Integrators who build small handling, machine-tending and assembly cells need a floor-standing six-axis industrial robot arm for light parts. It must work all round itself, including behind, because their cells leave no room to walk a robot about. We make robots only, 1,500 of this one a year, and sell through dealers. A dealer's fitter must be able to change any motor and reset any axis to zero at the customer's plant, with hand tools and a plug-in probe. One crane hook must lift the robot.

It runs three shifts in halls at 5 to 45 °C, among dust and oil mist. It works from our existing cabinet, which stands apart and has six servo amplifiers on 3 x 400 V and 24 V for brakes. Every axis must hold still when the power goes.

| Need | Target or limit |
|---|---|
| Payload | 6 kg, centred 120 mm ahead of the tool face and 100 mm off its axis |
| Extra load over the elbow | 10 kg |
| Reach, first axis to wrist centre | 1,570 mm |
| Speed, axes 1 to 6 | 156, 156, 156, 343, 362, 659 °/s |
| Travel, base | more than a full turn |
| Travel, shoulder / elbow | 170° / 250° |
| Travel, forearm roll / wrist bend / tool roll | 600° / 230° / 600° |
| Repeatability | ±0.1 mm |
| Tool face | ISO 9409-1-40-4-M6 |
| Mass without cabinet | 260 kg |
| Floor space of the base, with its sockets | 800 x 600 mm |
| Protection of drives and electronics | IP54 |
| Works cost without cabinet | €12,000 |

---

**Reach and what it weighs on the axes**

1. **Lengths.** The shoulder stands 300 mm ahead of the first axis (A1), the link arm is 650 long, and the wrist centre lies 600 along and 155 above the elbow: 300 + 650 + √(600² + 155²) = 1,570 mm. With the shoulder over A1, the links would have to be 300 mm longer, and the shoulder would carry that. The 155 mm lets the tube round the wrist's shafts pass over the elbow reducer, whose flange has a radius of 91.

2. **Torque.** I estimate 26 kg for the link arm, 36 for the arm with its motors and 8 for the wrist. Stretched level, the shoulder holds 89 N m of payload (6 x 9.81 x 1.505), 64 of extra load and about 430 of its own links. Bent square, the wrist has the payload 255 mm off its axes, which is 15 N m, and about 2 of its own weight.

| Axis | Static need, N m | Rated, N m | What limits it |
|---|---|---|---|
| A1 | none | 860 | motor, 8.5 x 120 x 0.85 |
| A2 | 580 | 870 | motor, 8.5 x 121 x 0.85 |
| A3 | 120 | 460 | motor, 4.5 x 121 x 0.85 |
| A4 | 17 | 40 | gear |
| A5 | 17 | 22 | gear |
| A6 | 6 | 16 | gear, rated 17 |

 The remainder accelerates the arm. About 100 kg m² stretched out on A1 reaches 156 °/s in 0.3 s at rated torque, rotor not counted. A counterbalance would add mass and a wearing part, and A2 holds without one. A parallelogram would take the A3 motor off the elbow, but its rods would get in the way of 250° of elbow travel.

3. **Main gears.** A1 and A2 each have the same motor and the same 1,225 N m cycloidal reducer; A3 has a 600 N m one. One size for two axes serves the cost aim and the dealers' shelves. The reducers' own bearings carry the links. A1's see about 900 N m of static tilt, and must be ordered for that plus acceleration.

**Keeping weight out of the wrist**

4. **Motors behind the elbow.** Three 2.9 kg motors in the wrist would sit some 0.8 m further out and cost A2 and A3 70 N m. They stand behind the arm instead, 75 mm apart, and drive three shafts, one inside the other: an 8 mm bar in an 18 mm tube in a 28 mm tube. The wrist then holds no wires, so A4 and A6 can turn 700°. The price is shaft whirl: I estimate 7,000 rpm for the inner pair together, against up to 5,600 in use.

5. **Turning the corner.** A4 ends in a hollow strain-wave unit. A5 and A6 must turn across the wrist. Bevel gears for both would need two more shimmed, greased gear rooms. Toothed belts, 6 mm wide and twisted a quarter turn over idlers, run dry and cost less, so the cost aim decides for them. Each short twist has 51 mm, or 8.5 belt widths. The A6 belt pulls harder than A5's: 56 N at its axis' peak of 34 N m (34 / (50 x 0.7) / 0.0172). Only A6 needs a bevel pair, at the wrist centre.

**More than a full turn, with cables**

6. **Trailing stop.** A fixed stop would end A1 short of 360°. Here a dog on the column, at radius 218, pushes a slider along a track to a buffer, 50 mm to either side of its middle. That gives ±185°, with contact a degree later.

7. **Cables.** One conduit loops round the pedestal in the 76 mm between it and the drum, rises through the turntable cover beside the column, runs inside the link arm and arcs over the elbow. A loop outside the drum would take floor space.

**Stiff links, light links**

8. **Castings.** Column, link arm, arm, wrist body and swivel are sand cast in A356-T6. Each kilogram at the elbow costs A2 6.4 N m, and iron weighs 2.6 times as much. Die casting loses: the link arm and the arm are closed hollows that need cores, and 1,500 a year would have to pay for large dies. The link arm's walls are about 9 mm at mid-length. Its foot is held by sixteen M10 on a 140 circle: 16 x 40 kN x 0.15 x 0.07 m = 6.7 kN m, against a peak of 2.4. Hardened washers spread each screw to 183 MPa on the aluminium; a bare head would press with 377. Sand-cast A356-T6 is only sure to bear 165 before it yields, so the preload must come down to 35 kN: 160 MPa, and still 5.9 kN m.

9. **Base.** It doesn't move, so it is ductile iron. Its three feet take M20 anchors on a 464 circle. An estimated 5,200 N m of tilt puts 15 kN on one anchor (5,200 / 0.348).

**Repair at the customer's plant**

10. **Zero.** Each axis has a V-notch and a capped gauge cartridge. A6's notch is in the tool flange, and its cartridge sits in a steel holder that stays on the robot, under two of the A6 gear's screws. Below the flange, the cap would pass the wrist by about 1 mm at full bend, and strike it as the A5 buffer gives. So the holder stands at the flange's side: there it stays 57 mm off the wrist's centre line (90 x sin 130° - 18 x sin 40°), and the wrist ends at 42. It ends 6 mm behind the tool face. Its pin stands 2 mm clear of the flange (39 - 12 - 25) until the probe presses it down.

11. **Access.** The A1 motor lifts out of the column, and the others come off sideways or to the rear. The outer wrist motors sit on slides with ±2 mm of travel, and their belts are laid through a window in the arm. A hatch in the turntable cover opens over the A1 stop, so the column stays on.

12. **Lifting.** The folded robot hangs in three sling legs: a slot in each side wall of the column and a shackle in the cheek's foremost hole. The arm's eyebolt lifts the arm alone.

**Bought:** motors with brakes and resolvers, reducers, bearings, belts, flanged pulleys, bevel gears, seals, A1 and A2 buffers, clamps, sockets.

**Making**
- Large housings: sand cast on cores. Each reducer seat in column and arm is milled in one set-up with its motor's pilot, so that pinion and gear share a line.
- Drum, lids, hood, motor slides, gauge arm: laser cut, then rolled, bent or tapped as needed.
- Motor plate, adapter, wrist covers, idler slides, trailing stop, stop and buffer blocks, A6 gauge holder: milled.
- Turntable cover and hatch: spun on one mandrel, then routed.
- Shafts, trunnion, tool flange, collar: turned.
- Four shaft pulleys: sawn from toothed bar, turned and broached.
- Seal sleeve and bearing spacer: hardened and plunge-ground, because lips run on them.
- Gaskets: cut from sheet.

**Assembly**
1. Base: trailing stop, connector box with board, A1 reducer.
2. Column with cover and gauge arm, then A1 motor, A2 reducer and motor, buffers, link arm.
3. On the bench: arm with A3 drive and A4 shaft. The wrist is built as one unit and screwed to the arm's nose; the A4 pulley is turned until the key finds its way.
4. Rear pulley, motor plate, wrist motors and belts; then the arm goes onto the link arm.
5. Cables, clamps, hood, hatch, drum and box lid.
6. Oil, grease, zeroing, running in.

**Check**

| Target | Verdict |
|---|---|
| 6 kg and 10 kg | holds at rest on rated torque, A5 tightest with 17 of 22 N m; acceleration and bearing life to be tested |
| Reach | met, 1,570 mm |
| Speeds | met on motor speed: 158 °/s or more on A1 to A3, then 360, 450, 720; the whirl of A6's shaft is to be tested |
| Travel | met: 370°, 190°, 284°, 700°, 260°, 700° |
| Repeatability | to be tested; no encoder sits on the output side |
| Tool face | met: four M6 on a 40 circle, pilot 50 h8, bore 25 H7, dowel hole 6 H7 |
| Mass | expected, at 205 to 235 kg estimated; the first robot must be weighed |
| Floor space | met, about 690 x 500 mm |
| IP54; three shifts; 5 to 45 °C | to be tested |
| Holding without power | a spring brake on every motor; to be tested. A broken belt would free its axis: all four belts must be sized for an emergency stop with their maker's safety factor, and changed at an interval set by a life test; wider ones may lengthen the wrist |
| Motor change, zeroing | motor change met, with the links propped and A2 and A3 drained first. Zeroing met on all six axes, where A5's gauge lies under a side cover |
| One-hook lift | to be tested |
| Existing cabinet | voltages fit: six 400 V motors, 24 V brakes. Its amplifiers must be checked for 6 A, peak 16, on A1 and A2, and its 24 V supply for 4.8 A of brakes and 0.6 A for the resolver board, and its control for that board's data line |
| €12,000 | not costed, which must be done before release; shared main drives, sand casting and twisted belts serve it |

Weak spots:
- The stops of A1, A2 and A5 are meant to take the drives' peak torque and a hit at set-up speed. That torque puts 11 kN on A1's dog (2,400 / 0.218) and 16 on A2's buffer (2,400 / 0.149); the stops' strength and the buffers' squeeze under it have yet to be worked out. A hit at full speed ruins the buffer, and on A1 bends the stop. A1's dog, slider and buffers must be resized to stop the loaded arm from full speed, about 470 J if the rotor has 0.0019 kg m² ((100 + 0.0019 x 120²) x 2.72² / 2), and must take less than 10° of travel, or A1 loses its full turn; A2's, A3's and A5's stops must be proved at full speed too.
- The conduit bends to an estimated inner radius of 45 mm at A1 and 60 at the elbow, where 77 is usual. Its clamps and loops must be laid out anew for 77, which may take a larger drum and a wider bow at the elbow. It needs a flexing test.

Open points, not yet in the model that follows:
- Hold up release: full-speed stops, belt sizes and life, wider conduit bends, costing.

design.py (build123d, millimetres) builds the pieces and their assembly, and ends with product, the parts list, where each made piece names the folder of its shop programs. Its other words: bodies: what moves as one, the first standing still; joins: how the copies of a body hold; joints: a tree, each at 0 in the pose drawn; stops: copies that meet at the end of a range; couples: gears, screws, belts and cables; followers: pushed along until they touch; cables: drawn only; order: each copy with the way it comes from, and how far; show: about six seconds of the product at work; stands: false if it is held, hung or bolted down; mounted: what a wall, door or bench holds; pushed: stays until it is moved on; yearly: how many are made in a year; spec: the ratings, loads, sizes and flows of such a product; drives: what moves each axis; tools: tool points with their payload; harnesses: wires and cables with their ends, holds and runs, cut to length; tolerances: datums, sizes and fits that matter, by piece. Part 1 of 4:

FILE: design.py
"""Six-axis industrial robot for 6 kg, reach 1570 mm: base, rotating column, link arm, arm and in-line wrist."""

import math
from bisect import bisect
from functools import cache
from itertools import accumulate
from typing import NamedTuple

from build123d import *


# ---------------------------------------------------------------- axes
SHOULDER_X, SHOULDER_Z = 300, 675
LINK_LENGTH = 650
ARM_OFFSET, ARM_LENGTH = 155, 600
FLANGE_FACE = 115
POSE = dict(A1=0, A2=-81, A3=63, A4=0, A5=80, A6=0)
TRAVEL = dict(A1=(-185, 185), A2=(-155, 35), A3=(-130, 154), A4=(-350, 350), A5=(-130, 130), A6=(-350, 350))

ORIGIN = (0, 0, 0)
SHOULDER = (SHOULDER_X, 0, SHOULDER_Z)  # in the column
ELBOW = (0, 0, LINK_LENGTH)  # in the link arm
ARM_LINE = (0, 0, ARM_OFFSET)  # in the arm

FLOOR = Location()
LINK = Pos(SHOULDER) * Rot(0, 90 + POSE["A2"], 0)
ARM = LINK * Pos(ELBOW) * Rot(0, POSE["A3"] - 90, 0)
SHAFTS = ARM * Pos(ARM_LINE)
WRIST = SHAFTS * Pos(ARM_LENGTH, 0, 0)
SWIVEL = WRIST * Rot(0, POSE["A5"], 0)

PLAY = 0.04  # off the diameter of every pilot and sliding shaft
PRESS = 0.01  # off the diameter of a seat whose bearing is pressed against a shoulder with retaining compound; journals are k5, drawn at their nominal size
SLIP = 0.02  # the play of a bearing ring that floats
DOWEL_POSITION, DOWEL_ROOM = 0.02, 1  # dowels that stand near each other are held to this zone; of two far apart, one has this room in a slot
FACE_CORD, FACE_GLAND = 1.5, 1.2  # an O-ring between two faces, and its recess
DRAFT = 1.5
DRILL_POINT = 140
PITCH = {3: 0.5, 4: 0.7, 5: 0.8, 6: 1, 8: 1.25, 10: 1.5, 12: 1.75, 14: 1.5, 16: 1.5, 20: 1.5, 50: 1.5}
CLEARANCE = {3: 3.4, 4: 4.5, 5: 5.5, 6: 6.6, 8: 9, 10: 11, 20: 22}
CAP_HEAD = {3: (5.5, 2.5), 4: (7, 3), 5: (8.5, 4), 6: (10, 5), 8: (13, 6), 10: (16, 8)}  # diameter, key
BUTTON_HEAD = {4: (7.6, 2.2, 2.5), 5: (9.5, 2.75, 3), 6: (10.5, 3.3, 4)}  # diameter, height, key
WASHERS = {4: (9, 4.3, 0.8), 6: (12, 6.4, 1.6), 8: (16, 8.4, 1.6), 10: (20, 10.5, 2)}  # outside, bore, thickness
BEARINGS = {  # bore, outside, width, inner ring's outside
    "MR117": (7, 11, 3, 8.2), 607: (7, 19, 6, 10.6), 686: (6, 13, 5, 8.2), 688: (8, 16, 5, 10.6),
    6803: (17, 26, 5, 19.9), 6805: (25, 37, 7, 28.8), 6005: (25, 47, 12, 32),
}
WAY = {"+X": Vector(1, 0, 0), "-X": Vector(-1, 0, 0), "+Y": Vector(0, 1, 0), "-Y": Vector(0, -1, 0), "+Z": Vector(0, 0, 1), "-Z": Vector(0, 0, -1)}
SIDES = {"-Y": -1, "+Y": 1}  # near and far; in the wrist, the sides of the A5 and the A6 drive
CUT = Mode.SUBTRACT


# ---------------------------------------------------------------- features
def spot(axis, level, u=0, v=0, centre=ORIGIN):
    """A point at a level along an axis; u and v are the other two coordinates, in the order x, y, z."""
    return Vector(centre) + Vector({"X": (level, u, v), "Y": (u, level, v), "Z": (u, v, level)}[axis[-1]])


def polar(radius, angle, centre=(0, 0)):
    return centre[0] + radius * math.cos(math.radians(angle)), centre[1] + radius * math.sin(math.radians(angle))


def ring(circle, count, first=0, centre=(0, 0)):
    return [polar(circle / 2, first + 360 * k / count, centre) for k in range(count)]


def grid(us, vs):
    return [(u, v) for u in us for v in vs]


def facing(side, level, u=0, v=0, centre=ORIGIN, spin=0):
    """The place of a piece whose z points to that side."""
    across = WAY["+Y" if side[1] == "X" else "+X"]
    return Location(Plane(spot(side, level, u, v, centre), across, WAY[side])) * Rot(0, 0, spin)


class Holes(NamedTuple):
    """Holes of one size in a face that looks to one side. A tapped hole's d and depth are its thread's."""
    side: str
    level: float
    places: list
    d: float
    depth: float
    tapped: bool = False
    through: bool = False
    sunk: tuple = ()  # counterbore: diameter, depth
    reamed: bool = False
    proud: float = 0  # how far a curved face may stand above the level
    frame: Location = FLOOR  # turns a slanted hole into its place
    point: float = DRILL_POINT

    @property
    def drill(self):
        return self.d - PITCH[self.d] if self.tapped else self.d

    @property
    def drilled(self):
        return self.depth + (1 if self.through else 3 * PITCH[self.d] if self.tapped else 0)

    def seats(self, height=0):
        """Where the screws stand, with their heads this far above the face."""
        return [self.frame * facing(self.side, self.level, *p) * Pos(0, 0, height) for p in self.places]


def tapped(side, level, places, size, depth, **more):
    return Holes(side, level, places, size, depth, tapped=True, **more)


def passing(side, level, places, size, depth, **more):
    return Holes(side, level, places, CLEARANCE[size], depth, through=True, **more)


def reamed(side, level, places, d, depth, **more):
    return Holes(side, level, places, d, depth, reamed=True, **more)


class Seat(NamedTuple):
    """A machined bore, from its mouth to its floor, with a lead-in."""
    side: str
    d: float
    mouth: float
    floor: float
    centre: tuple = ORIGIN
    lead: float = 0.5


def gland(side, level, d, centre=ORIGIN):
    """The recess of an O-ring that keeps the oil in"""
    return Seat(side, d, level, level - FACE_GLAND * sum(WAY[side]), centre, 0)


def motor_seats(side, level, motor, floor, centre=ORIGIN):
    recess = gland(side, level, motor.pilot + 4, centre)
    return recess, Seat(side, motor.pilot, recess.floor, floor, centre, 0.3)


class Round(NamedTuple):
    """A turned piece along z: outside and inside as (diameter, z) or (diameter, z, chamfer), z rising."""
    outside: list
    inside: list = []

    def section(self):
        inside = self.inside or [(0, self.outside[0][1]), (0, self.outside[-1][1])]
        return broken([*self.outside, *inside[::-1]])


def broken(corners):
    """A closed section as (radius, z), with its chamfers."""
    points, out = [Vector(c[0] / 2, c[1]) for c in corners], []
    for k, (corner, p) in enumerate(zip(corners, points)):
        beside = points[k - 1], points[(k + 1) % len(points)]
        out += [p + (q - p).normalized() * corner[2] for q in beside] if len(corner) > 2 else [p]
    return [(p.X, p.Y) for p in out]


def outline(corners, radius=0):
    face = Face(Wire.make_polygon(corners))
    face = face if face.normal_at().Z > 0 else Face(Wire.make_polygon(corners[::-1]))
    return face.fillet_2d(radius, face.vertices()) if radius else face


def oblong(u0, u1, v0, v1, radius=0):
    return outline([(u0, v0), (u1, v0), (u1, v1), (u0, v1)], radius)


def slot(start, end, width):
    with BuildSketch(mode=Mode.PRIVATE) as sketch:
        SlotCenterPoint((Vector(start) + Vector(end)) / 2, end, width)
    return sketch.sketch.face()


def level_plane(axis, level):
    return {"X": Plane.YZ.offset(level), "Y": Plane.XZ.offset(-level), "Z": Plane.XY.offset(level)}[axis[-1]]


def prism(sketch, axis, start, end, taper=0, mode=Mode.ADD):
    return extrude(level_plane(axis, start) * sketch, abs(end - start), dir=spot(axis, end - start).normalized(), mode=mode) if not taper else drafted(sketch, axis, start, end, taper, mode)


def drafted(sketch, axis, start, end, taper, mode):
    face = (level_plane(axis, start) * sketch).face()
    return extrude(face if face.normal_at().dot(spot(axis, end - start)) > 0 else -face, abs(end - start), taper=taper, mode=mode)


def turned(section, axis="Z", centre=ORIGIN, mode=Mode.ADD):
    """Revolves corners (radius, level) or (radius, level, fillet) about an axis."""
    corners = [spot(axis, level, radius, 0, centre) for radius, level, *_ in section]
    face = Face(Wire.make_polygon(corners))
    for corner, (_, _, *blend) in zip(corners, section):
        if blend:
            face = face.fillet_2d(*blend, face.vertices().sort_by_distance(corner)[:1])
    return revolve(face, Axis(centre, spot(axis, 1)), mode=mode)


def pocket(solid, radius, *sides):
    """A cast hollow, rounded along the edges of the faces that look to these sides."""
    solid = solid.solid()
    return solid.fillet(radius, [edge for side in sides for edge in solid.faces().sort_by(Axis(ORIGIN, WAY[side]))[-1].edges()])


def rod(d, start, end, axis="Z", centre=ORIGIN, mode=Mode.ADD, bore=0):
    return turned([(bore / 2, start), (d / 2, start), (d / 2, end), (bore / 2, end)], axis, centre, mode)


def boss(d, root, tip, axis="Z", centre=ORIGIN, mode=Mode.ADD, draft=3):
    """A cast boss of diameter d at its tip."""
    return turned([(0, root), (d / 2 + abs(tip - root) * math.tan(math.radians(draft)), root), (d / 2, tip), (0, tip)], axis, centre, mode)


def bore(*seats):
    for s in seats:
        r, inward = s.d / 2, math.copysign(s.lead, s.floor - s.mouth)
        lead_in = [(r + s.lead, s.mouth), (r, s.mouth + inward)] if s.lead else [(r, s.mouth)]
        turned([(0, s.mouth), *lead_in, (r, s.floor), (0, s.floor)], s.side, s.centre, CUT)


def drill(*patterns):
    for h in patterns:
        r, core = h.d / 2, h.drill / 2
        mouth = [(h.sunk[0] / 2, h.proud), (h.sunk[0] / 2, -h.sunk[1]), (r, -h.sunk[1])] if h.sunk else [(r, h.proud)]
        if h.through:
            foot = [(r, -h.drilled), (0, -h.drilled)]
        else:
            thread_end = [(r, -h.depth), (core, -h.depth)] if h.tapped else []
            foot = [*thread_end, (core, -h.drilled), (0, -h.drilled - core / math.tan(math.radians(h.point / 2)))]
        hole = turned([(0, h.proud), *mouth, *foot], mode=Mode.PRIVATE).solid()
        add([hole.moved(place) for place in h.seats()], mode=CUT)


class Notch(NamedTuple):
    """The V-groove into which a gauge pin drops at mechanical zero."""
    side: str
    level: float
    start: tuple
    end: tuple
    depth: float = 1


def groove(*notches):
    for n in notches:
        start, out = spot(n.side, n.level, *n.start), WAY[n.side]
        run = spot(n.side, n.level, *n.end) - start
        wide = out.cross(run.normalized()) * n.depth
        extrude(Face(Wire.make_polygon([start - wide, start - out * n.depth, start + wide])), run.length, dir=run.normalized(), mode=CUT)
        point_end = turned([(0, 0), (n.depth + 0.02, 0), (0, -n.depth - 0.02)], mode=Mode.PRIVATE)
        add([facing(n.side, n.level, *end) * point_end for end in (n.start, n.end)], mode=CUT)


class Teeth(NamedTuple):
    """Hobbed teeth, one of them on the x axis."""
    number: int
    module: float
    tip: float  # radius
    angle: float
    backlash: float

    @property
    def shift(self):
        return self.tip / self.module - self.number / 2 - 1

    def flank(self, r, side):
        slope = math.radians(self.angle)
        roll = math.acos(min(self.module * self.number / 2 * math.cos(slope) / r, 1))
        half = (math.pi / 2 + 2 * self.shift * math.tan(slope) - self.backlash / self.module) / self.number + math.tan(slope) - slope - math.tan(roll) + roll
        return polar(r, side * (180 / self.number - math.degrees(half)))

    def gaps(self):
        """The spaces between the teeth; each flank is drawn as an arc"""
        left, right = ([self.flank(self.tip - depth * self.module, side) for depth in (2.25, 1.3, 0)] for side in (1, -1))
        mouth = Edge.make_three_point_arc(left[-1], (self.tip + self.module, 0), right[-1])
        gap = Face(Wire([Edge.make_three_point_arc(*left), mouth, Edge.make_three_point_arc(*right[::-1]), Edge.make_line(right[0], left[0])]))
        return Sketch([Rot(0, 0, (k + 0.5) * 360 / self.number) * gap for k in range(self.number)])


KEY, KEYSEAT, KEYWAY = (8, 2), 1.2, 0.9  # DIN 6885 A, 2 x 2 x 8, which the thin tubes also take; its depth in shaft and hub
FLAT_DEPTH, FLAT_LENGTH = 0.5, 6


class Hub(NamedTuple):
    """The place of a hub on a shaft: a key drives it, and a set screw on a flat holds it along the shaft."""
    key: float
    flat: float
    key_side: str = "+X"
    flat_side: str = "+Y"

    def key_place(self, journal):
        return facing(self.key_side, journal / 2 - KEYSEAT, 0, self.key)


def key_outline(z=0):
    run = (KEY[0] - KEY[1]) / 2
    return slot((0, z - run), (0, z + run), KEY[1])


def hub_seats(journal, *hubs):
    for hub in hubs:
        prism(key_outline(hub.key), hub.key_side, journal / 2 - KEYSEAT, journal, mode=CUT)
        if hub.flat:
            prism(oblong(-journal, journal, hub.flat - FLAT_LENGTH / 2, hub.flat + FLAT_LENGTH / 2), hub.flat_side, journal / 2 - FLAT_DEPTH, journal, mode=CUT)


def keyway(bore_d, start, end, width=KEY[1], depth=KEYWAY):
    prism(oblong(0, bore_d / 2 + depth, -width / 2, width / 2), "Z", start, end, mode=CUT)


def section(x, y0, y1, z0, z1, n):
    """The outline of a casting across X: y0 to y1 wide at its parting z = 0, z0 to z1 high. n: 2 an ellipse, 6 nearly square."""
    y, half, edges = (y0 + y1) / 2, (y1 - y0) / 2, []
    turns = [k * math.pi / 400 for k in range(401)]
    rise = [abs(math.sin(t)) ** (2 / n) if 0 < k < 400 else 0 for k, t in enumerate(turns)]
    for high in (z1, z0):
        lean = math.tan(math.radians(DRAFT + 0.5)) * abs(high)
        fine = [Vector(x, y + (half - lean * r) * math.copysign(abs(math.cos(t)) ** (2 / n), math.cos(t)), high * r) for t, r in zip(turns, rise)]
        run = [0, *accumulate((b - a).length for a, b in zip(fine, fine[1:]))]
        spots = [(bisect(run, s := run[-1] * k / 12) - 1, s) for k in range(1, 12)]
        points = [fine[0], *(fine[i] + (fine[i + 1] - fine[i]) * ((s - run[i]) / (run[i + 1] - run[i])) for i, s in spots), fine[-1]]
        ways = [Vector(0, -lean, way * high).normalized() * (run[-1] / 12) for way in (1, -1)]
        edges.append(Edge.make_spline(points, ways, parameters=list(range(13)), scale=False))
    return Wire(edges)


def even(rows, count=20):
    """Rows at even steps, on curves that pass through the given ones and never overshoot them."""
    steps = [math.hypot(b[0] - a[0], max(abs(v - u) for u, v in zip(a[1:5], b[1:5]))) for a, b in zip(rows, rows[1:])]
    rates = [[(v - u) / h for u, v in zip(a, b)] for a, b, h in zip(rows, rows[1:], steps)]
    slopes = [rates[0], *([2 * p * q / (p + q) if p * q > 0 else 0 for p, q in zip(a, b)] for a, b in zip(rates, rates[1:])), rates[-1]]
    out = []
    for i in range(count):
        s, k = i * sum(steps) / (count - 1), 0
        while k < len(steps) - 1 and s > steps[k]:
            s, k = s - steps[k], k + 1
        t, h = s / steps[k], steps[k]
        out.append([(1 + 2 * t) * (1 - t) ** 2 * a + t * (1 - t) ** 2 * h * p + t * t * (3 - 2 * t) * b + t * t * (t - 1) * h * q
                    for a, b, p, q in zip(rows[k], rows[k + 1], slopes[k], slopes[k + 1])])
    return out


def flowing(rows, parting):
    """A smooth solid through rows (x, y0, y1, z0, z1, n), laid on its parting plane."""
    return Solid.make_loft([parting * section(*row) for row in even(rows)])


# ---------------------------------------------------------------- sizes of the bought drives
class Motor(NamedTuple):
    side: float
    length: float
    flange: float
    pilot: float
    circle: float
    screw: int
    shaft: float
    reach: float  # of the shaft; negative for a hollow one

    @property
    def small(self):
        return self.side < 100

    def holes(self, centre=(0, 0)):
        return ring(self.circle, 4, 45, centre)

    def end_thread(self):
        """The centre thread to DIN 332 D, into which a screw draws the pinion against the shaft's end."""
        return tapped("+Z", self.reach, [(0, 0)], *{24: (8, 19), 19: (6, 16)}[self.shaft])


class Reducer(NamedTuple):
    length: float
    body: float
    flange: float
    seat: float  # the flange lies between seat and top
    top: float
    case_circle: float
    case_screws: int
    output: float
    output_circle: float
    output_screw: int
    motor: Motor
    motor_gap: float

    @property
    def pinion_tip(self):
        """From the motor's face."""
        return self.motor_gap + self.length / 2 + 6

    def case_holes(self, centre=(0, 0)):
        return ring(self.case_circle, self.case_screws, 180 / self.case_screws, centre)

    def output_holes(self, centre=(0, 0)):
        return ring(self.output_circle, OUTPUT_SCREWS, 180 / OUTPUT_SCREWS, centre)


OUTPUT_SCREWS, OUTPUT_PILOT, SUN_LENGTH = 16, 4, 21
MAIN_MOTOR = Motor(136, 236, 14, 110, 165, 10, 24, 45)  # ordered with a splined shaft, and a pilot of 110 in place of 130 that leaves room for the output screws
ELBOW_MOTOR = Motor(115, 200, 12, 95, 130, 8, 19, 40)
WRIST_MOTOR = Motor(72, 145, 9, 60, 75, 5, 14, 45)
A6_MOTOR = WRIST_MOTOR._replace(reach=-19)  # ordered with a splined hollow shaft, which carries the rear end of the A6 shaft
MOTOR_SEALS, MOTOR_SEAL_FLOOR = {MAIN_MOTOR: (25, 40, 7), ELBOW_MOTOR: (20, 35, 7)}, -4  # radial shaft seals to DIN 3760 keep the gears' oil out of winding and brake: shaft, bore, width
MAIN = Reducer(80, 190, 222, 30, 50, 206, 16, 160, 140, 10, MAIN_MOTOR, 32)
SMALL = Reducer(70, 150, 182, 26, 46, 166, 12, 126, 108, 8, ELBOW_MOTOR, 30)
SOCKET_BACK, SOCKET_RISE, SOCKET_MOUTH = 32, 15, 22  # angled sockets of the large motors
WRIST_SOCKET_BACK, WRIST_SOCKET_RISE, WRIST_SOCKET_PITCH = 14, 26, 26
MITRE_TEETH, MITRE_MODULE, MITRE_FACE, MITRE_BACK, MITRE_BORE, MITRE_SCREW_AT = 20, 1, 5, 20, 6, 16.5
MITRE_HUB, SHIM = Hub(15, MITRE_SCREW_AT), 0.5  # shim rings are picked at assembly, from 0.3 to 0.7


class Clamp(NamedTuple):
    bore: float
    centre: float  # above its foot
    span: float  # between its screws
    length: float
    screw: int

    @property
    def half(self):
        return self.span / 2 + self.screw + 1

    def holes(self, centre=(0, 0), angle=0):
        return ring(self.span, 2, angle, centre)


CONDUIT_CLAMP = Clamp(38.5, 25, 56, 28, 6)
CABLE_CLAMP = Clamp(15, 13, 28, 16, 5)
WIDE_CABLE_CLAMP = CABLE_CLAMP._replace(bore=17)
OVERRUN = 1  # degrees from the end of an axis' travel to its buffer
BUFFER_D, BUFFER_LENGTH, BUFFER_STUD = 30, 40, 12  # the buffers of A1 and A2, on M8 studs
BUFFER_BLOCK = (44, 28, 33)
BUFFER_BLOCK_HOLES = passing("+Z", BUFFER_BLOCK[2], [(-12, 0), (12, 0)], 10, BUFFER_BLOCK[2], sunk=(17, 10.5))
BUFFER_THREAD = tapped("+Y", BUFFER_BLOCK[1] / 2, [(0, 18)], 8, BUFFER_STUD + 3)
# The buffers of A3 stand on the flanks of a lug of the link arm, and meet a block that is let into the elbow ring. Squeezed by 30%, each takes 65 J at 11.5 kN
PAD_SIZE, BLOCK_SIZE, BLOCK_R, BLOCK_LET_IN = (40, 18, 45), (40, 28, 25), 113, 5
PAD_HOLE = passing("+Z", PAD_SIZE[2], [(0, 0)], 6, PAD_SIZE[2], sunk=(11, PAD_SIZE[2] - 8))
BLOCK_HOLES = passing("+Z", BLOCK_SIZE[2], [(-10, 0), (6, 0)], 8, BLOCK_SIZE[2], sunk=(14, 11))
GAUGE_THREAD, GAUGE_GAP, PLUG_THREAD = 8, 2, 14  # a gauge pin stands clear until the probe presses it down
OIL_BORE, SPOT_FACE, BOSS_FACE = 12, 22, 30  # a plug seals on a milled face, which is sunk into a wall or covers the end of a boss
FACE_STOCK = 2  # the casting stands so far above a small milled face


def oil_way(frame, level, radius, length, face=BOSS_FACE, proud=FACE_STOCK + 1):
    """A plugged passage into a gear case"""
    return Holes("+X", radius, [level], OIL_BORE, length, through=True, sunk=(face, 0), proud=proud, frame=frame)


def plug_thread(way):
    return way._replace(d=PLUG_THREAD, depth=14, tapped=True, through=False)


# ---------------------------------------------------------------- sizes of the base
DRUM_R, DRUM_SHEET, DRUM_BOTTOM, DRUM_TOP, DRUM_ARC = 200, 3, 32, 344, 156
FOOT_R, FOOT_WIDTH, FOOT_HEIGHT, ANCHOR_CIRCLE = 262, 64, 28, 464
RIM_TOP, FLOOR_TOP = 52, 20
TOE = FOOT_R - 1.6  # the gate is milled off here
COLUMN_FOOT = 388
A1_BACK = COLUMN_FOOT + OUTPUT_PILOT - MAIN.length
PEDESTAL_TOP = A1_BACK + MAIN.seat
BASE_SECTION = [(0, 0), (207, 0), (206, DRUM_BOTTOM - 3), (203, DRUM_BOTTOM), (DRUM_R - DRUM_SHEET, DRUM_BOTTOM), (DRUM_R - DRUM_SHEET - 0.4, RIM_TOP),
                (184, RIM_TOP), (183, FLOOR_TOP, 6), (121, FLOOR_TOP, 10), (115, PEDESTAL_TOP), (0, PEDESTAL_TOP)]
BASE_HOLLOW = [(0, 0), (110, 0), (104, 282, 18), (0, 282)]
DUCT_BACK, DUCT_HALF, DUCT_TOP = -258, 72, 296
DUCT_THREAD = tapped("-Y", -DUCT_HALF - 4, [(-230, 105)], 12, 22, through=True)
TUNNEL = (-54, 54, 40, 262, 14)
BASE_SEAT = Seat("+Z", MAIN.body, PEDESTAL_TOP, A1_BACK - 2, lead=1)
BASE_SUMP = Seat("+Z", 150, BASE_SEAT.floor, 293, lead=0)
BASE_CASE_THREADS = tapped("+Z", PEDESTAL_TOP, MAIN.case_holes(), 8, 18)
ANCHOR_HOLES = passing("-Z", 0, ring(ANCHOR_CIRCLE, 3), 20, FOOT_HEIGHT)
LOCATING_HOLES = Holes("-Z", 0, [(0, -150), (0, 150)], 12, FLOOR_TOP, through=True, reamed=True)
WEEP_HOLES = Holes("-Z", 0, ring(330, 6), 7, FLOOR_TOP, through=True)  # drain the floor of the drum
DRUM_SCREW_Z, DRUM_SCREW_ANGLES, DRUM_STARTS = 42, (4, DRUM_ARC / 2, DRUM_ARC - 4), (0.1, -0.1 - DRUM_ARC)
DRUM_THREADS = [tapped("+X", DRUM_R - DRUM_SHEET, [(0, DRUM_SCREW_Z)], 6, 15, through=True, frame=Rot(0, 0, start + angle))
                for start in DRUM_STARTS for angle in DRUM_SCREW_ANGLES]
LOOP_R, LOOP_START = 159, 135  # the cable loop in the drum
BASE_CLAMP_THREADS = tapped("+Z", RIM_TOP, CONDUIT_CLAMP.holes(polar(LOOP_R, LOOP_START), LOOP_START), 6, 13)
A1_DRAIN = Holes("-Y", -106, [(0, 301)], PLUG_THREAD - PITCH[PLUG_THREAD], 32, through=True, sunk=(SPOT_FACE, 0), proud=11)

# The trailing stop of A1 slides in a track filled with MoS2 grease; at either end of A1 the dog pushes it up to a buffer
STOP_R, STOP_TRAVEL, STOP_LENGTH, STOP_POST, STOP_TOP = 219, 50, 90, (22, 24), 368
DOG_R, DOG_D, DOG_TIP, DOG_TOP, DOG_BOSS, DOG_PRESS = 218, 30, 346, 456, 60, 0.06
STOP_DOG = Round([(DOG_D + DOG_PRESS, DOG_TIP, 1), (DOG_D + DOG_PRESS, DOG_TOP, 2)])
STOP_END, STOP_WALL = STOP_TRAVEL + STOP_LENGTH / 2 + BUFFER_LENGTH, 14
STOP_HOUSING, STOP_DRAFT = (DUCT_BACK, -196, -STOP_END - STOP_WALL, STOP_END + STOP_WALL, 6), 1.1
STOP_HOUSING_TOP, STOP_FOOT, STOP_NECK, STOP_FOOT_HEIGHT, STOP_PLAY = 342, 37, 23, 32, 0.4
STOP_HOLES = passing("+Z", STOP_HOUSING_TOP, grid([-248], (-62, -46, -14, 14, 46, 62)), 8, STOP_HOUSING_TOP - DUCT_TOP, sunk=(14, 9))
STOP_THREADS = tapped("+Z", DUCT_TOP, STOP_HOLES.places, 8, 16)
STOP_DOWEL_HOLES = reamed("+Z", STOP_HOUSING_TOP, grid([-248], (-30, 30)), 10, STOP_HOLES.depth, through=True)
BASE_DOWEL_HOLES = reamed("+Z", DUCT_TOP, STOP_DOWEL_HOLES.places, 10, 21)
STOP_BUFFER_THREADS = [tapped(side, s * (STOP_END + STOP_WALL), [(-STOP_R, DUCT_TOP + STOP_FOOT_HEIGHT / 2)], 8, STOP_WALL, through=True) for side, s in SIDES.items()]
A1_GAUGE_R = 237
A1_NOTCH = Notch("+Z", STOP_HOUSING_TOP, (DUCT_BACK - 2, 0), (-STOP_R, 0))

BOX_BACK, BOX_HALF, BOX_BOTTOM, BOX_TOP, BOX_WALL, BOX_FLOOR = -352, 100, 22, 300, 6, 8
BOX_INSIDE = DUCT_BACK - BOX_FLOOR
FITTING_THREAD, FITTING_NUT = 50, 6
FITTING_SEAT = Seat("+X", FITTING_THREAD + 0.5, DUCT_BACK, BOX_INSIDE, (0, 18, 80), 0)
BOX_HOLES = passing("+X", DUCT_BACK, grid((-62, 62), (46, 270)), 6, BOX_FLOOR)
BOX_THREADS = tapped("-X", DUCT_BACK, BOX_HOLES.places, 6, 11)
LID_SHEET, LID_GASKET, LID_GAP, LID_SPACER_D = 3, 4, 2.5, 8  # spacer rings stop the lid with the foam squeezed to the gap
LID_THREADS = tapped("-X", BOX_BACK, grid((-90, 90), (BOX_BOTTOM + 10, BOX_TOP - 10)), 5, 12)
BOARD_SIZE, BOARD_Z, BOARD_X = (150, 116, 1.6), 196, BOX_INSIDE - 8
BOARD_HOLES = grid((-69, 0, 69), (-52, 52))
BOARD_THREADS = tapped("-X", BOARD_X, [(u, BOARD_Z + v) for u, v in BOARD_HOLES], 3, 8)
POWER_SOCKET_X = -306
POWER_WINDOW = (POWER_SOCKET_X - 28, POWER_SOCKET_X + 16, -32, 32, 8)
POWER_THREADS = tapped("+Z", BOX_TOP, grid((POWER_SOCKET_X - 28, POWER_SOCKET_X + 28), (-52, 52)), 5, BOX_WALL + 2, through=True)
DATA_SOCKET_HOLE = tapped("-Y", -BOX_HALF, [(-328, 122)], 20, BOX_WALL + 2, through=True)
PROBE_SOCKET_HOLE = tapped("-Y", -BOX_HALF, [(-288, 112)], 16, BOX_WALL + 2, through=True)
SPARE_PORTS = tapped("-Y", -BOX_HALF, grid((-328, -288), [84]), 16, BOX_WALL + 2, through=True)  # for a user's air and signal lines
EARTH_THREAD = tapped("-Y", -BOX_HALF, [(-277, 56)], 8, BOX_WALL + 2.5, through=True)
BOND_THREAD = tapped("-X", BOARD_X, [(72, 100)], 5, 10)

# ---------------------------------------------------------------- sizes of the column
SHOULDER_XZ = (SHOULDER_X, SHOULDER_Z)
LINK_FACE = -130
OUTPUT_FACE = LINK_FACE - OUTPUT_PILOT
A2_BACK, A3_BACK = OUTPUT_FACE + MAIN.length, OUTPUT_FACE + SMALL.length
A1_MOTOR_FACE = COLUMN_FOOT + OUTPUT_PILOT + MAIN.motor_gap
A2_MOTOR_FACE, A3_MOTOR_FACE = A2_BACK + MAIN.motor_gap, A3_BACK + SMALL.motor_gap
COLUMN_RIBS, CHEEK_FACE, COLUMN_PARTING, CHEEK_BACK, COLUMN_FAR = -120, -100, -90, -80, 100
CHEEK_R, STOP_CIRCLE_R, LUG_ANGLE = 172, 147, 12
BUFFER_R, A2_LUG_HALF, BLOCK_SEAT = 149, 22.5, CHEEK_FACE + 2  # the buffer blocks are let into the cheek and backed by its ribs
A2_BLOCK_ANGLES = [LUG_ANGLE - end + s * (OVERRUN + A2_LUG_HALF) for end, s in zip(TRAVEL["A2"][::-1], (-1, 1))]
A2_BLOCKS = [(polar(BUFFER_BLOCK[1] / 2, a + turn - 90, polar(BUFFER_R, a, SHOULDER_XZ)), a + turn) for a, turn in zip(A2_BLOCK_ANGLES, (0, 180))]  # centre, angle
COLUMN_NEAR_SIDE = [(-108, COLUMN_FOOT), (246, COLUMN_FOOT), (420, 545), (300, 640), (-104, 528)]
COLUMN_FAR_SIDE = [(-103, COLUMN_FOOT), (246, COLUMN_FOOT), (335, 505), (230, 580), (-99, 515)]
COLUMN_PANELS = [[(-88, 408), (96, 408), (96, 562), (-88, 511)], [(116, 408), (238, 408), (385, 548), (300, 618), (116, 567)]]
PANEL_LEDGE = [(-44, 498), (50, 498), (50, 470), (62, 470), (62, 510), (-44, 510)]  # a rib in the rear panel, from the sling slot to the clamp's pad
TROUGH_FLOOR, TROUGH_FAR = A1_MOTOR_FACE - 4, 88
A1_MOTOR_PAD = (-70.5, 70.5, -70.5, 70.5, 10)
FRONT_POCKET_NEAR = [(104, TROUGH_FLOOR), (258, TROUGH_FLOOR), (425, 580), (425, 660), (104, 660)]
FRONT_POCKET_FAR = [(104, TROUGH_FLOOR), (246, TROUGH_FLOOR), (350, 540), (350, 660), (104, 660)]
COLUMN_WEBS, WEB_SADDLE_R = [(208, 234), (266, 282), (318, 334)], 112  # tie the cheek and the hub to the far wall: from x, to x
# The robot is lifted folded, with A2 at -155 and A3 at 154, in a sling of three legs: the slots in both side walls, and a shackle in the cheek's foremost hole
SLING_SLOT, BRANCH_HOLE = (-68, 484), (150, 468)
HOOD_CLAMP, HOOD_CLAMP_FOOT, HOOD_SLOPE = (62, 452), -140, 28
COLUMN_CLAMP, FAR_PORT = (130, 520), (130, 450)
COLUMN_PILOT = Seat("-Z", MAIN.output, COLUMN_FOOT, COLUMN_FOOT + OUTPUT_PILOT)
COLUMN_GLAND = gland("-Z", COLUMN_PILOT.floor, 115)
A1_MOTOR_GLAND, A1_MOTOR_SEAT = motor_seats("+Z", A1_MOTOR_FACE, MAIN_MOTOR, COLUMN_GLAND.floor)
COLUMN_OUTPUT_HOLES = passing("+Z", A1_MOTOR_FACE, MAIN.output_holes(), 10, MAIN.motor_gap, sunk=(21, 12.5))
A1_MOTOR_THREADS = tapped("+Z", A1_MOTOR_FACE, MAIN_MOTOR.holes(), 10, 19)
A2_RECESS = Seat("-Y", MAIN.flange + 6, COLUMN_RIBS, A2_BACK - MAIN.seat, SHOULDER, 0)
A2_SEAT = Seat("-Y", MAIN.body, A2_RECESS.floor, A2_BACK + 2, SHOULDER, 1)
A2_SUMP = Seat("-Y", 140, A2_SEAT.floor, A2_MOTOR_FACE - 12, SHOULDER, 0)
A2_MOTOR_GLAND, A2_MOTOR_SEAT = motor_seats("+Y", A2_MOTOR_FACE, MAIN_MOTOR, A2_SUMP.floor, SHOULDER)
A2_CASE_THREADS = tapped("-Y", A2_SEAT.mouth, MAIN.case_holes(SHOULDER_XZ), 8, 18)
A2_MOTOR_THREADS = tapped("+Y", A2_MOTOR_FACE, MAIN_MOTOR.holes(SHOULDER_XZ), 10, 19)
CHEEK = CHEEK_BACK - CHEEK_FACE
A2_RANGE_HOLES = Holes("-Y", CHEEK_FACE, [polar(STOP_CIRCLE_R, a, SHOULDER_XZ) for a in range(-6, 160, 18) if a != 90 + LUG_ANGLE], 16, CHEEK + 1, point=118)
A2_BLOCK_THREADS = tapped("-Y", BLOCK_SEAT, [polar(u, a, centre) for centre, a in A2_BLOCKS for u, _ in BUFFER_BLOCK_HOLES.places], 10, 22)
A2_GAUGE_THREAD = tapped("+Y", CHEEK_BACK, [polar(STOP_CIRCLE_R, 90 + LUG_ANGLE, SHOULDER_XZ)], GAUGE_THREAD, CHEEK, through=True)
HOOD_CLAMP_THREADS = tapped("-Y", HOOD_CLAMP_FOOT, CONDUIT_CLAMP.holes(HOOD_CLAMP, 90 + HOOD_SLOPE), 6, 13)
COLUMN_CLAMP_THREADS = tapped("+Y", COLUMN_FAR, CABLE_CLAMP.holes(COLUMN_CLAMP), 5, COLUMN_FAR - TROUGH_FAR, through=True)
COLUMN_BOND_THREAD = COLUMN_CLAMP_THREADS._replace(places=[(180, 515)])
DOG_HOLE = Seat("-Z", DOG_D, COLUMN_FOOT, DOG_TOP, (DOG_R, 0, 0), 1)
A1_FILLER = Holes("+Y", COLUMN_FAR - FACE_STOCK, [(0, 404)], 8, 46, through=True, sunk=(SPOT_FACE, 0), proud=FACE_STOCK + 1)  # between two output screws
A2_OIL_PLANE = -43
A2_OIL_WAYS = [oil_way(Pos(SHOULDER) * Rot(0, -angle, 0), (A2_OIL_PLANE, 0), radius, radius - 68) for angle, radius in ((-13, 180), (57, 126))]  # to take samples, and to fill
# The A2 gear drains from a well at the bottom of its bore, down through the column's front wall
A2_WELL = Seat("-Y", 30, A2_SEAT.floor, A2_SUMP.floor, (SHOULDER_X, 0, SHOULDER_Z - 79), 0)
A2_DRAIN = oil_way(Pos(SHOULDER_X, 0, SHOULDER_Z - 88) * Rot(0, 50, 0), (A2_OIL_PLANE, 0), 102, 102, SPOT_FACE, 8)

COVER_R, COVER_SHEET, COVER_SKIRT, COVER_BEND, COVER_EYE = 250, 3, 42, 3, 196
COVER_UNDER = COLUMN_FOOT - COVER_SHEET
COVER_SLOT = ((-72, -150), (-5, -165), 56)
COVER_THREADS = tapped("-Z", COLUMN_FOOT, [*grid((-88, 100), (-80, 80)), *grid([170], (-50, 50))], 6, 12)
COVER_HOLES = passing("+Z", COLUMN_FOOT, [*COVER_THREADS.places, *CONDUIT_CLAMP.holes((-LOOP_R, 0))], 6, COVER_SHEET)
COVER_DOG_HOLE = Holes("+Z", COLUMN_FOOT, [(DOG_R, 0)], DOG_D + 2, COVER_SHEET, through=True)
# The cover's far segment is a hatch on a tapped strap. With A1 at -90 it lies over the A1 stop, whose housing then unscrews and lifts off its dowels
HATCH_SEAM, HATCH_GAP, STRAP_SHEET = 178, 0.5, 5
HATCH_STRAP = (-135, 135, HATCH_SEAM - 15, HATCH_SEAM + 15, 4)
SEAM_HOLES, HATCH_HOLES = (passing("+Z", COLUMN_FOOT, grid((-125, 0, 125), [HATCH_SEAM + s * 7.5]), 5, COVER_SHEET) for s in (-1, 1))
STRAP_THREADS = tapped("+Z", STRAP_SHEET, [*SEAM_HOLES.places, *HATCH_HOLES.places], 5, STRAP_SHEET, through=True)
# The A1 gauge stands through the cover, on a steel arm that is dowelled to the column
GAUGE_ARM, GAUGE_ARM_SIDE = 8, [(-243.8, 9), (-100, 91), (-78, 91)]
GAUGE_ARM_HOLES = passing("+Z", COVER_UNDER, [place for place in COVER_HOLES.places if place[0] < 0], 6, GAUGE_ARM)
GAUGE_DOWEL_HOLES = reamed("+Z", COVER_UNDER, grid([-92], (-62, 62)), 6, GAUGE_ARM, through=True)
COLUMN_DOWEL_HOLES = reamed("-Z", COLUMN_FOOT, GAUGE_DOWEL_HOLES.places, 6, 14)
A1_GAUGE_THREAD = tapped("+Z", COVER_UNDER, [(-A1_GAUGE_R, 0)], GAUGE_THREAD, GAUGE_ARM, through=True)
COVER_GAUGE_HOLES = Holes("+Z", COLUMN_FOOT, [*A1_GAUGE_THREAD.places, *GAUGE_DOWEL_HOLES.places], 12, COVER_SHEET, through=True)
HANGER = 42
CLAMP_SPACER = Round([(14, 0, 0.5), (14, HANGER - GAUGE_ARM, 0.5)], [(CLEARANCE[6], 0), (CLEARANCE[6], HANGER - GAUGE_ARM)])
HOOD_SHEET, HOOD_BEND, HOOD_SIDE, HOOD_ROOF, HOOD_FOOT = 1.5, 1.5, -198, 73, 18
HOOD_HEEL = COLUMN_FOOT + HOOD_SHEET + HOOD_BEND
HOOD_CHEEK = [(-92, HOOD_HEEL), (66, HOOD_HEEL), (66, 404), (26, 474), (-92, 404)]
HOOD_HOLES = passing("+Z", COLUMN_FOOT, grid((-70, 45), [HOOD_SIDE - 14]), 5, COVER_SHEET)

# ---------------------------------------------------------------- sizes of the link arm
LINK_PARTING, LINK_INNER, LINK_FOOT_R, LINK_HEAD_R, LINK_RIM = -152, -134, 95, 76, -167
LINK_ROWS = [(0, 91, -164), (35, 93, -196), (85, 87, -230), (130, 80, -235), (165, 76, -236), (310, 67, -235),
             (450, 62, -233), (495, 61, -224), (570, 60, -192), (635, 60, -164)]  # along, half width, outer face
LINK_ROOM_ROWS = [(82, 54, -146, -214), (135, 66, -143, -226), (310, 58, -143, -226), (440, 52, -143, -224), (475, 48, -144, -218), (510, 34, -146, -202)]
LINK_FULLNESS, WINDOW_FLOOR, LOWER_WINDOW_TOP, UPPER_WINDOW_FOOT, UPPER_WINDOW_WIDTH = 6, -160, 90, 460, 82
LINK_SOLE = [(LINK_INNER, 60), (WINDOW_FLOOR, 60), (WINDOW_FLOOR, 175), (-140, 290), (LINK_INNER, 290)]  # the hub's web runs on under the stop lug
LINK_CLAMP_Z, LINK_CLAMP_FOOT, CRADLE_DEPTH = 352, -215, 10
HUB_FLAT = 1.5  # milled on the hubs for the vises, and where the gate is cut off
HUB_FLATS = [(0, LINK_FOOT_R, a) for a in (0, 180, 270)] + [(LINK_LENGTH, LINK_HEAD_R, a) for a in (0, 180)]
LINK_PILOTS = [Seat("+Y", MAIN.output, LINK_FACE, OUTPUT_FACE), Seat("+Y", SMALL.output, LINK_FACE, OUTPUT_FACE, ELBOW)]
LINK_GLANDS = [gland("+Y", OUTPUT_FACE, 63, seat.centre) for seat in LINK_PILOTS]
LINK_BOND_THREAD = tapped("-Y", WINDOW_FLOOR, [(27, 530)], 5, 10)
LINK_SCREW_FACES = [Seat("-Y", d, WINDOW_FLOOR - 3, WINDOW_FLOOR + 3, centre, 0) for d, centre in ((162, ORIGIN), (126, ELBOW))]
LINK_WEB = OUTPUT_FACE - LINK_SCREW_FACES[0].floor
LINK_FOOT_HOLES = passing("+Y", OUTPUT_FACE, MAIN.output_holes(), MAIN.output_screw, LINK_WEB)
LINK_HEAD_HOLES = passing("+Y", OUTPUT_FACE, SMALL.output_holes((0, LINK_LENGTH)), SMALL.output_screw, LINK_WEB)
LINK_CLAMP_HOLES = passing("-Y", -236, CONDUIT_CLAMP.holes((0, LINK_CLAMP_Z)), 6, 21, sunk=(14, 8))
LINK_FACE_THREADS = tapped("-Y", -236, grid((-36, -12, 12, 36), [165]), 5, 12, through=True, proud=1)  # for the holder of a user's hoses
ELBOW_FACE, ELBOW_R, ELBOW_CIRCLE_R, A3_BLOCK_ANGLE = -112, 127, 110, sum(TRAVEL["A3"]) / 2
A3_LUG_HALF = 180 + A3_BLOCK_ANGLE - TRAVEL["A3"][1] - OVERRUN
LUG_GAP, LUG_BLEND, A2_LUG_RADII, A3_LUG_RADII = 2, 4, (138, 170), (103, 149)
PAD_SEAT, PAD_FLOOR = BLOCK_SIZE[1] / 2 + PAD_SIZE[2], LINK_INNER + 0.5  # the milled flanks of the elbow lug
PAD_THREADS = [tapped(side, -s * PAD_SEAT, [(BLOCK_R, PAD_FLOOR + PAD_SIZE[1] / 2)], 6, 14, frame=Pos(ELBOW) * Rot(0, 90 - s * A3_LUG_HALF, 0)) for side, s in (("+Z", 1), ("-Z", -1))]
A2_LUG = polar(sum(A2_LUG_RADII) / 2, 90 + LUG_ANGLE)
A2_NOTCH = Notch("+Y", CHEEK_FACE - LUG_GAP, *[polar(r, 90 + LUG_ANGLE, A2_LUG) for r in (-20, 20)])
A3_NOTCH = Notch("+Y", ELBOW_FACE - LUG_GAP, *[(0, LINK_LENGTH - ELBOW_CIRCLE_R + r) for r in (-16, 16)])

# ---------------------------------------------------------------- sizes of the arm
ARM_REAR, ARM_NECK, ARM_NOSE, ELBOW_BACK = -130, 340, 352, ELBOW_FACE + CHEEK
ARM_ROWS = [(ARM_REAR, 120, -52, 68, 5), (-95, 119, -52, 68, 4.5), (-20, 104, -56, 65, 3.5), (60, 82, -56, 60, 3), (125, 66, -52, 55, 2.6),
            (190, 52, -45, 49, 2.2), (260, 42, -41, 42, 2), (ARM_NECK, 41, -41, 41, 2)]  # along, half width, below and above the shafts, fullness
BULKHEAD = (-92, -74)
ARM_ROOM_ROWS = [(BULKHEAD[1], 108, -45, 59, 4.2), (-20, 96, -48, 57, 3.5), (60, 74, -48, 52, 3), (125, 58, -44, 47, 2.6),
                 (190, 44, -37, 41, 2.2), (260, 34, -33, 34, 2), (295, 31, -31, 31, 2), (316, 21, -21, 21, 2)]
BELT_ROOM = (-106, 106, ARM_OFFSET - 36, ARM_OFFSET + 50, 30)
SADDLE = [(-78, 40), (78, 40), (150, 92), (215, 135), (-108, 135)]
ARM_CLAMP, ARM_CLAMP_FOOT = (130, 0), 84
ARM_CLAMP_SKEW = 35  # widens the conduit's bow when the arm folds back
REAR_CLAMP, REAR_CLAMP_FOOT = (-88, 20), 96
A3_RECESS = Seat("-Y", SMALL.flange + 3, ELBOW_FACE, A3_BACK - SMALL.seat)
A3_SEAT = Seat("-Y", SMALL.body, A3_RECESS.floor, A3_BACK + 2, lead=1)
A3_SUMP = Seat("-Y", 110, A3_SEAT.floor, A3_MOTOR_FACE - 10, lead=0)
A3_MOTOR_GLAND, A3_MOTOR_SEAT = motor_seats("+Y", A3_MOTOR_FACE, ELBOW_MOTOR, A3_SUMP.floor)
A3_CASE_THREADS = tapped("-Y", A3_SEAT.mouth, SMALL.case_holes(), 8, 18)
A3_MOTOR_THREADS = tapped("+Y", A3_MOTOR_FACE, ELBOW_MOTOR.holes(), 8, 16)
A3_RANGE_THREADS = tapped("-Y", ELBOW_FACE, [polar(ELBOW_CIRCLE_R, a) for a in range(60, 360, 30) if a != 270], 10, 10, point=118)
A3_BLOCK_SEAT, A3_BLOCK_BOSS = ELBOW_FACE + BLOCK_LET_IN, ELBOW_BACK + 11  # the floor of the block's slot, and the boss behind it
A3_BLOCK_THREADS = tapped("-Y", A3_BLOCK_SEAT, [polar(BLOCK_R + u, A3_BLOCK_ANGLE) for u, _ in BLOCK_HOLES.places], 8, 18)
A3_GAUGE_THREAD = tapped("+Y", ELBOW_BACK, [(0, -ELBOW_CIRCLE_R)], GAUGE_THREAD, CHEEK, through=True)
A3_OIL_WAYS = [oil_way(Rot(0, -angle, 0), (-53, 0), 100, 47) for angle in (-70, 180)]
A4_BEARING_SEAT = Seat("-X", BEARINGS[6005][1] - PRESS, BULKHEAD[0], BULKHEAD[0] + BEARINGS[6005][2], ARM_LINE)
BULKHEAD_BORE = Seat("-X", 42, A4_BEARING_SEAT.floor, BULKHEAD[1], ARM_LINE, 0)
NOSE_BORE = Seat("+X", 44, ARM_NOSE, 310, ARM_LINE)
COLLAR_D = 108
COLLAR_SCREWS = [polar(49.5, side + angle) for side in (90, 270) for angle in (-22, 0, 22)]  # above and below the wrist, where a driver reaches them from the front
NOSE_THREADS = tapped("+X", ARM_NOSE, [(y, ARM_OFFSET + z) for y, z in COLLAR_SCREWS], 5, ARM_NOSE - ARM_NECK + 1, through=True)

PLATE_SCREWS, PLATE_DOWELS = [*grid((-24, 24), [-44]), *grid((-84, 84), [58])], grid((-113, 113), [0])
PLATE_THREADS = tapped("-X", ARM_REAR, [(y, ARM_OFFSET + z) for y, z in PLATE_SCREWS], 6, 15)
ARM_DOWEL_HOLES = reamed("-X", ARM_REAR, [(y, ARM_OFFSET + z) for y, z in PLATE_DOWELS], 6, 14)
WINDOW_PAD_FRONT, WINDOW_PAD_HALF, WINDOW_FACE = -84, 82, ARM_OFFSET + 70  # a cast pad, milled flat for the belt cover
BELT_WINDOW = (-120, -96, -66, 66, 9.5)  # the motor belts are laid and tested through it
BELT_COVER, BELT_COVER_SHEET, GASKET = (-129.5, -86.5, -80, 80, 4), 3, 0.5
BELT_COVER_THREADS = tapped("+Z", WINDOW_FACE, grid((-124.5, -91.5), (-72, -24, 24, 72)), 4, 10)
EYE_THREAD = tapped("+Z", ARM_OFFSET + 57, [(145, 0)], 8, 12, through=True)  # lifts the arm alone; the robot is slung by its column
SIDE_THREADS = [tapped("-Y", -half, [(x, ARM_OFFSET + 4)], 8, 12, proud=1) for x, half in ((-56, 114.5), (-18, 105.5), (20, 94.5))]
ACCESSORY_THREADS = tapped("+Z", ARM_OFFSET + 66, grid((-76, -42), (-33, 33)), 8, 12, proud=3)
ARM_CLAMP_THREADS = tapped("-Z", ARM_CLAMP_FOOT, CONDUIT_CLAMP.holes(ARM_CLAMP, ARM_CLAMP_SKEW), 6, 13)
REAR_CLAMP_THREADS = tapped("-Z", REAR_CLAMP_FOOT, CABLE_CLAMP.holes(REAR_CLAMP, 90), 5, 11)
ARM_BOND_THREAD = REAR_CLAMP_THREADS._replace(places=[(REAR_CLAMP[0], -14)])

# Along the shafts, from the elbow
PLATE = 12  # dowelled to the arm; it, the slides and the adapter go on with flange sealant
PLATE_BACK = ARM_REAR - PLATE
PLATE_OUTLINE = (-121, 121, -53, 74, 26)
MOTOR_BELT, MOTOR_PITCH = 270, 75  # the belt's length, and its centres on two pulleys of 40 teeth
MOTOR_PLACES = [(MOTOR_PITCH, 0), (-MOTOR_PITCH, 0), (0, 0)]  # A4, A5, A6
SLIDE, SLIDE_OUTLINE, SLIDE_SCREWS, SLIDE_TRAVEL = 8, (-36, 36, -51, 51, 6), grid((-27.5, 27.5), (-44, 44)), 2  # the outer motors slide so far each way to tension their belts
SLIDE_THREADS = tapped("+Z", SLIDE, WRIST_MOTOR.holes(), 5, SLIDE, through=True)
PLATE_SEAT = Seat("-X", WRIST_MOTOR.pilot, PLATE_BACK, ARM_REAR)
PLATE_PORTS = [Seat("-X", 52, PLATE_BACK, ARM_REAR, (0, y, 0), 0) for y, _ in MOTOR_PLACES[:2]]
PLATE_HOLES = passing("-X", PLATE_BACK, PLATE_SCREWS, 6, PLATE)
PLATE_DOWEL_HOLE = reamed("-X", PLATE_BACK, PLATE_DOWELS[:1], 6, PLATE, through=True)
PLATE_DOWEL_SLOT = (*ring(DOWEL_ROOM, 2, centre=PLATE_DOWELS[1]), PLATE_DOWEL_HOLE.d + SLIP)  # the first dowel places the plate; the second only keeps it from turning
PLATE_MOTOR_THREADS = tapped("-X", PLATE_BACK, WRIST_MOTOR.holes(), 5, PLATE, through=True)
PLATE_SLIDE_THREADS = tapped("-X", PLATE_BACK, [(y + u, z) for y, _ in MOTOR_PLACES[:2] for u, z in SLIDE_SCREWS], 6, PLATE, through=True)
ADAPTER, ADAPTER_OUTLINE, ADAPTER_SPIGOT = SLIDE, (-36, 36, -36, 36, 8), 4  # centres the middle motor on the A5 shaft's rear bearing
ADAPTER_SEAT = Seat("+Z", WRIST_MOTOR.pilot, ADAPTER, ADAPTER - 3.5)
ADAPTER_RELIEF = Seat("-Z", 34, -ADAPTER_SPIGOT, 1.5 - ADAPTER_SPIGOT, lead=0)  # clears the hub of the A5 pulley
ADAPTER_BEARING_SEAT = Seat("-Z", BEARINGS[6803][1] + SLIP, ADAPTER_RELIEF.floor, ADAPTER_SEAT.floor, lead=0.3)  # the bearing floats in it as the arm warms
ADAPTER_HOLES = passing("+Z", ADAPTER, WRIST_MOTOR.holes(), 5, ADAPTER)
REAR_BEARING_X = PLATE_BACK - 3

# ---------------------------------------------------------------- sizes of the wrist, from its centre; those of the collar and the A4 unit, from the elbow
COLLAR_END, A4_FLANGE, A4_FLANGE_D, A4_OUTPUT, A4_OUTPUT_D = 430, (398, 412), 90, 434, 70
COLLAR_FLOOR = ARM_NOSE + 12
COLLAR = Round([(NOSE_BORE.d - PLAY, ARM_NOSE - 5, 0.5), (NOSE_BORE.d - PLAY, ARM_NOSE), (COLLAR_D, ARM_NOSE, 0.5), (COLLAR_D, COLLAR_END, 0.5)],
               [(32, ARM_NOSE - 5), (32, COLLAR_FLOOR), (74, COLLAR_FLOOR), (74, A4_FLANGE[0]), (A4_FLANGE_D, A4_FLANGE[0]), (A4_FLANGE_D, COLLAR_END, 0.5)])
COLLAR_HOLES = passing("+Z", COLLAR_END, COLLAR_SCREWS, 5, COLLAR_END - ARM_NOSE)
COLLAR_DOWEL_HOLE = reamed("-Z", ARM_NOSE, [(45, 0)], 4, 7)  # keeps the A4 gauge in its place
NOSE_DOWEL_HOLE = COLLAR_DOWEL_HOLE._replace(side="+X", places=[(y, ARM_OFFSET + z) for y, z in COLLAR_DOWEL_HOLE.places])
COLLAR_THREADS = tapped("+Z", A4_FLANGE[0], ring(82, 8, 22.5), 4, 8)
A4_GAUGE_X = 420.5
A4_GAUGE_THREAD = tapped("-X", 2 - COLLAR_D / 2, [(0, A4_GAUGE_X)], GAUGE_THREAD, 7.5, through=True, sunk=(13, 0), proud=2)
A4_HUB = (366, 380)  # the wave generator's socket for its shaft
A4_FLOAT = 1  # the rear bearing alone locates the shaft: its front end slides on a greased key, with this much room to grow
SEALS = {"A4": (80, 90, 5), "A5": (30, 37, 4), "Cross shaft": (10, 16, 4)}  # shaft, bore, width

WRIST_BACK, WRIST_NECK_D, SEAL_TRACK_END, WRIST_HALF, WRIST_R = -183, 84, -168, 70, 48
# The A4 seal runs on a hardened, plunge-ground sleeve, pressed up to the neck's shoulder with retaining compound; the gauge's notch lies behind it and below the lip
SLEEVE_BORE, SLEEVE_PRESS, SLEEVE_START = 76, 0.05, SEAL_TRACK_END - 9
SLEEVE_SEAT_R = (SLEEVE_BORE + SLEEVE_PRESS) / 2
FORK_HALF, FORK_ROOT, POCKET_FLOOR, POCKET_R = 38, -77, 50, 41
WRIST_SIDE = [(-149, 39.5), (-100, 39.5), (-58, 36), (0, 36)]
PULLEY_ROOM = (-143.5, -83, -32, 32, 9.5)
HEAD_ROOM = PULLEY_ROOM[0] - 5.5
WRIST_PILOT = Seat("-X", A4_OUTPUT_D, WRIST_BACK, A4_OUTPUT - ARM_LENGTH)
A5_BEARING_SEAT = Seat("-X", BEARINGS[6803][1] - PRESS, WRIST_PILOT.floor, WRIST_PILOT.floor + BEARINGS[6803][2], lead=0.3)
WRIST_SHAFT_HOLE = Holes("-X", WRIST_PILOT.floor, [(0, 0)], 23, HEAD_ROOM - WRIST_PILOT.floor, through=True)
WRIST_OUTPUT_HOLES = passing("-X", WRIST_PILOT.floor, ring(37, 8, 22.5), 5, WRIST_SHAFT_HOLE.depth)
CAP_HOLE = Holes("+X", FORK_ROOT, [(0, 0)], 47, FORK_ROOT - HEAD_ROOM - 1, through=True)  # lets pulleys and screws in, and sinks their heads
A5_BORE, A5_FLANGE, TRUNNION_BORE, TRUNNION_FLANGE = 63, (79, 8), 38, (55, 4)  # flanges: diameter, thickness
CHEEK_SCREWS = {"-Y": ring(71, 6), "+Y": ring(47, 6, 30)}  # clear of the belt and of the idlers' slide
CHEEK_SEATS = [Seat(side, d, s * POCKET_FLOOR, s * FORK_HALF, lead=0.3) for (side, s), d in zip(SIDES.items(), (A5_BORE, TRUNNION_BORE))]
CHEEK_THREADS = [tapped(side, s * POCKET_FLOOR, CHEEK_SCREWS[side], 4, POCKET_FLOOR - FORK_HALF, through=True) for side, s in SIDES.items()]
A5_GAUGE_THREAD = tapped("+Y", POCKET_FLOOR, [(34, 0)], GAUGE_THREAD, POCKET_FLOOR - FORK_HALF, through=True)  # under the far cover
WAIST_SCREW_X, WAIST_RIB_D, WAIST_RIB_Z = -76, 12, 35.5  # the cheeks swell round the middle screws of the covers
SIDE_SCREWS = [*grid([-143.5], (-34, 34)), *grid([WAIST_SCREW_X], (-33.3, 33.3)), *[polar((POCKET_R + WRIST_R) / 2, angle) for angle in (-108, 108, 0)]]
SIDE_COVER_THREADS = [tapped(side, s * WRIST_HALF, SIDE_SCREWS, 3, 8) for side, s in SIDES.items()]
SIDE_COVER, SIDE_COVER_RIM, CROWN_BEVEL = 6, 3, 2.5
SIDE_COVER_HOLES = passing("+Z", SIDE_COVER_RIM, SIDE_SCREWS, 3, SIDE_COVER_RIM)
SIDE_COVER_RECESS = Seat("-Z", 18, 0, 3, lead=0)  # for the pulley's screw
PLATE_RECESS, PLATE_RECESS_DEPTH = (-132, -86, -12.5, 12.5, 5.5), 0.8
INDEX_MARK = (2, 0.5)  # drilled marks that bring an axis near its notch: diameter, depth
A5_MARK = Holes("+X", WRIST_R + 0.3, [(-FORK_HALF - 3, 0)], *INDEX_MARK, proud=1)
A4_NOTCH = Notch("-Y", -SLEEVE_SEAT_R, (WRIST_BACK - 1, 0), (SLEEVE_START - 1, 0))
# The fork's root is sloped off at both edges, so that the A6 gear lands flat on a pad there
A6_GEAR_D, WRIST_PAD, WRIST_PAD_AT = 70, (30, 16, 6), 80
A5_STOP, WRIST_PAD_SEAT = TRAVEL["A5"][1] + OVERRUN, A6_GEAR_D / 2 + WRIST_PAD[2]

# Polyurethane belts AT3 with steel cords, which may be bent back over 20 mm, and what they run on
BELT_PITCH, BELT_BACK, PITCH_LINE, MOTOR_BELT_WIDTH, BELT_WIDTH = 3, 0.8, 0.2, 10, 6
AT3_FLOOR, AT3_DEPTH, AT3_FLANK = 1.55, 1, 25  # the AT3 groove with reduced backlash: the belt's tooth, 1.5 at its tip and 1.1 high, bears on the floor and keeps the cords off the crests
BELT_PLANE, IDLER_R, A5_BELT, A6_BELT = 64, 13, 501, 450  # the shortest quarter twist is 8.5 widths long
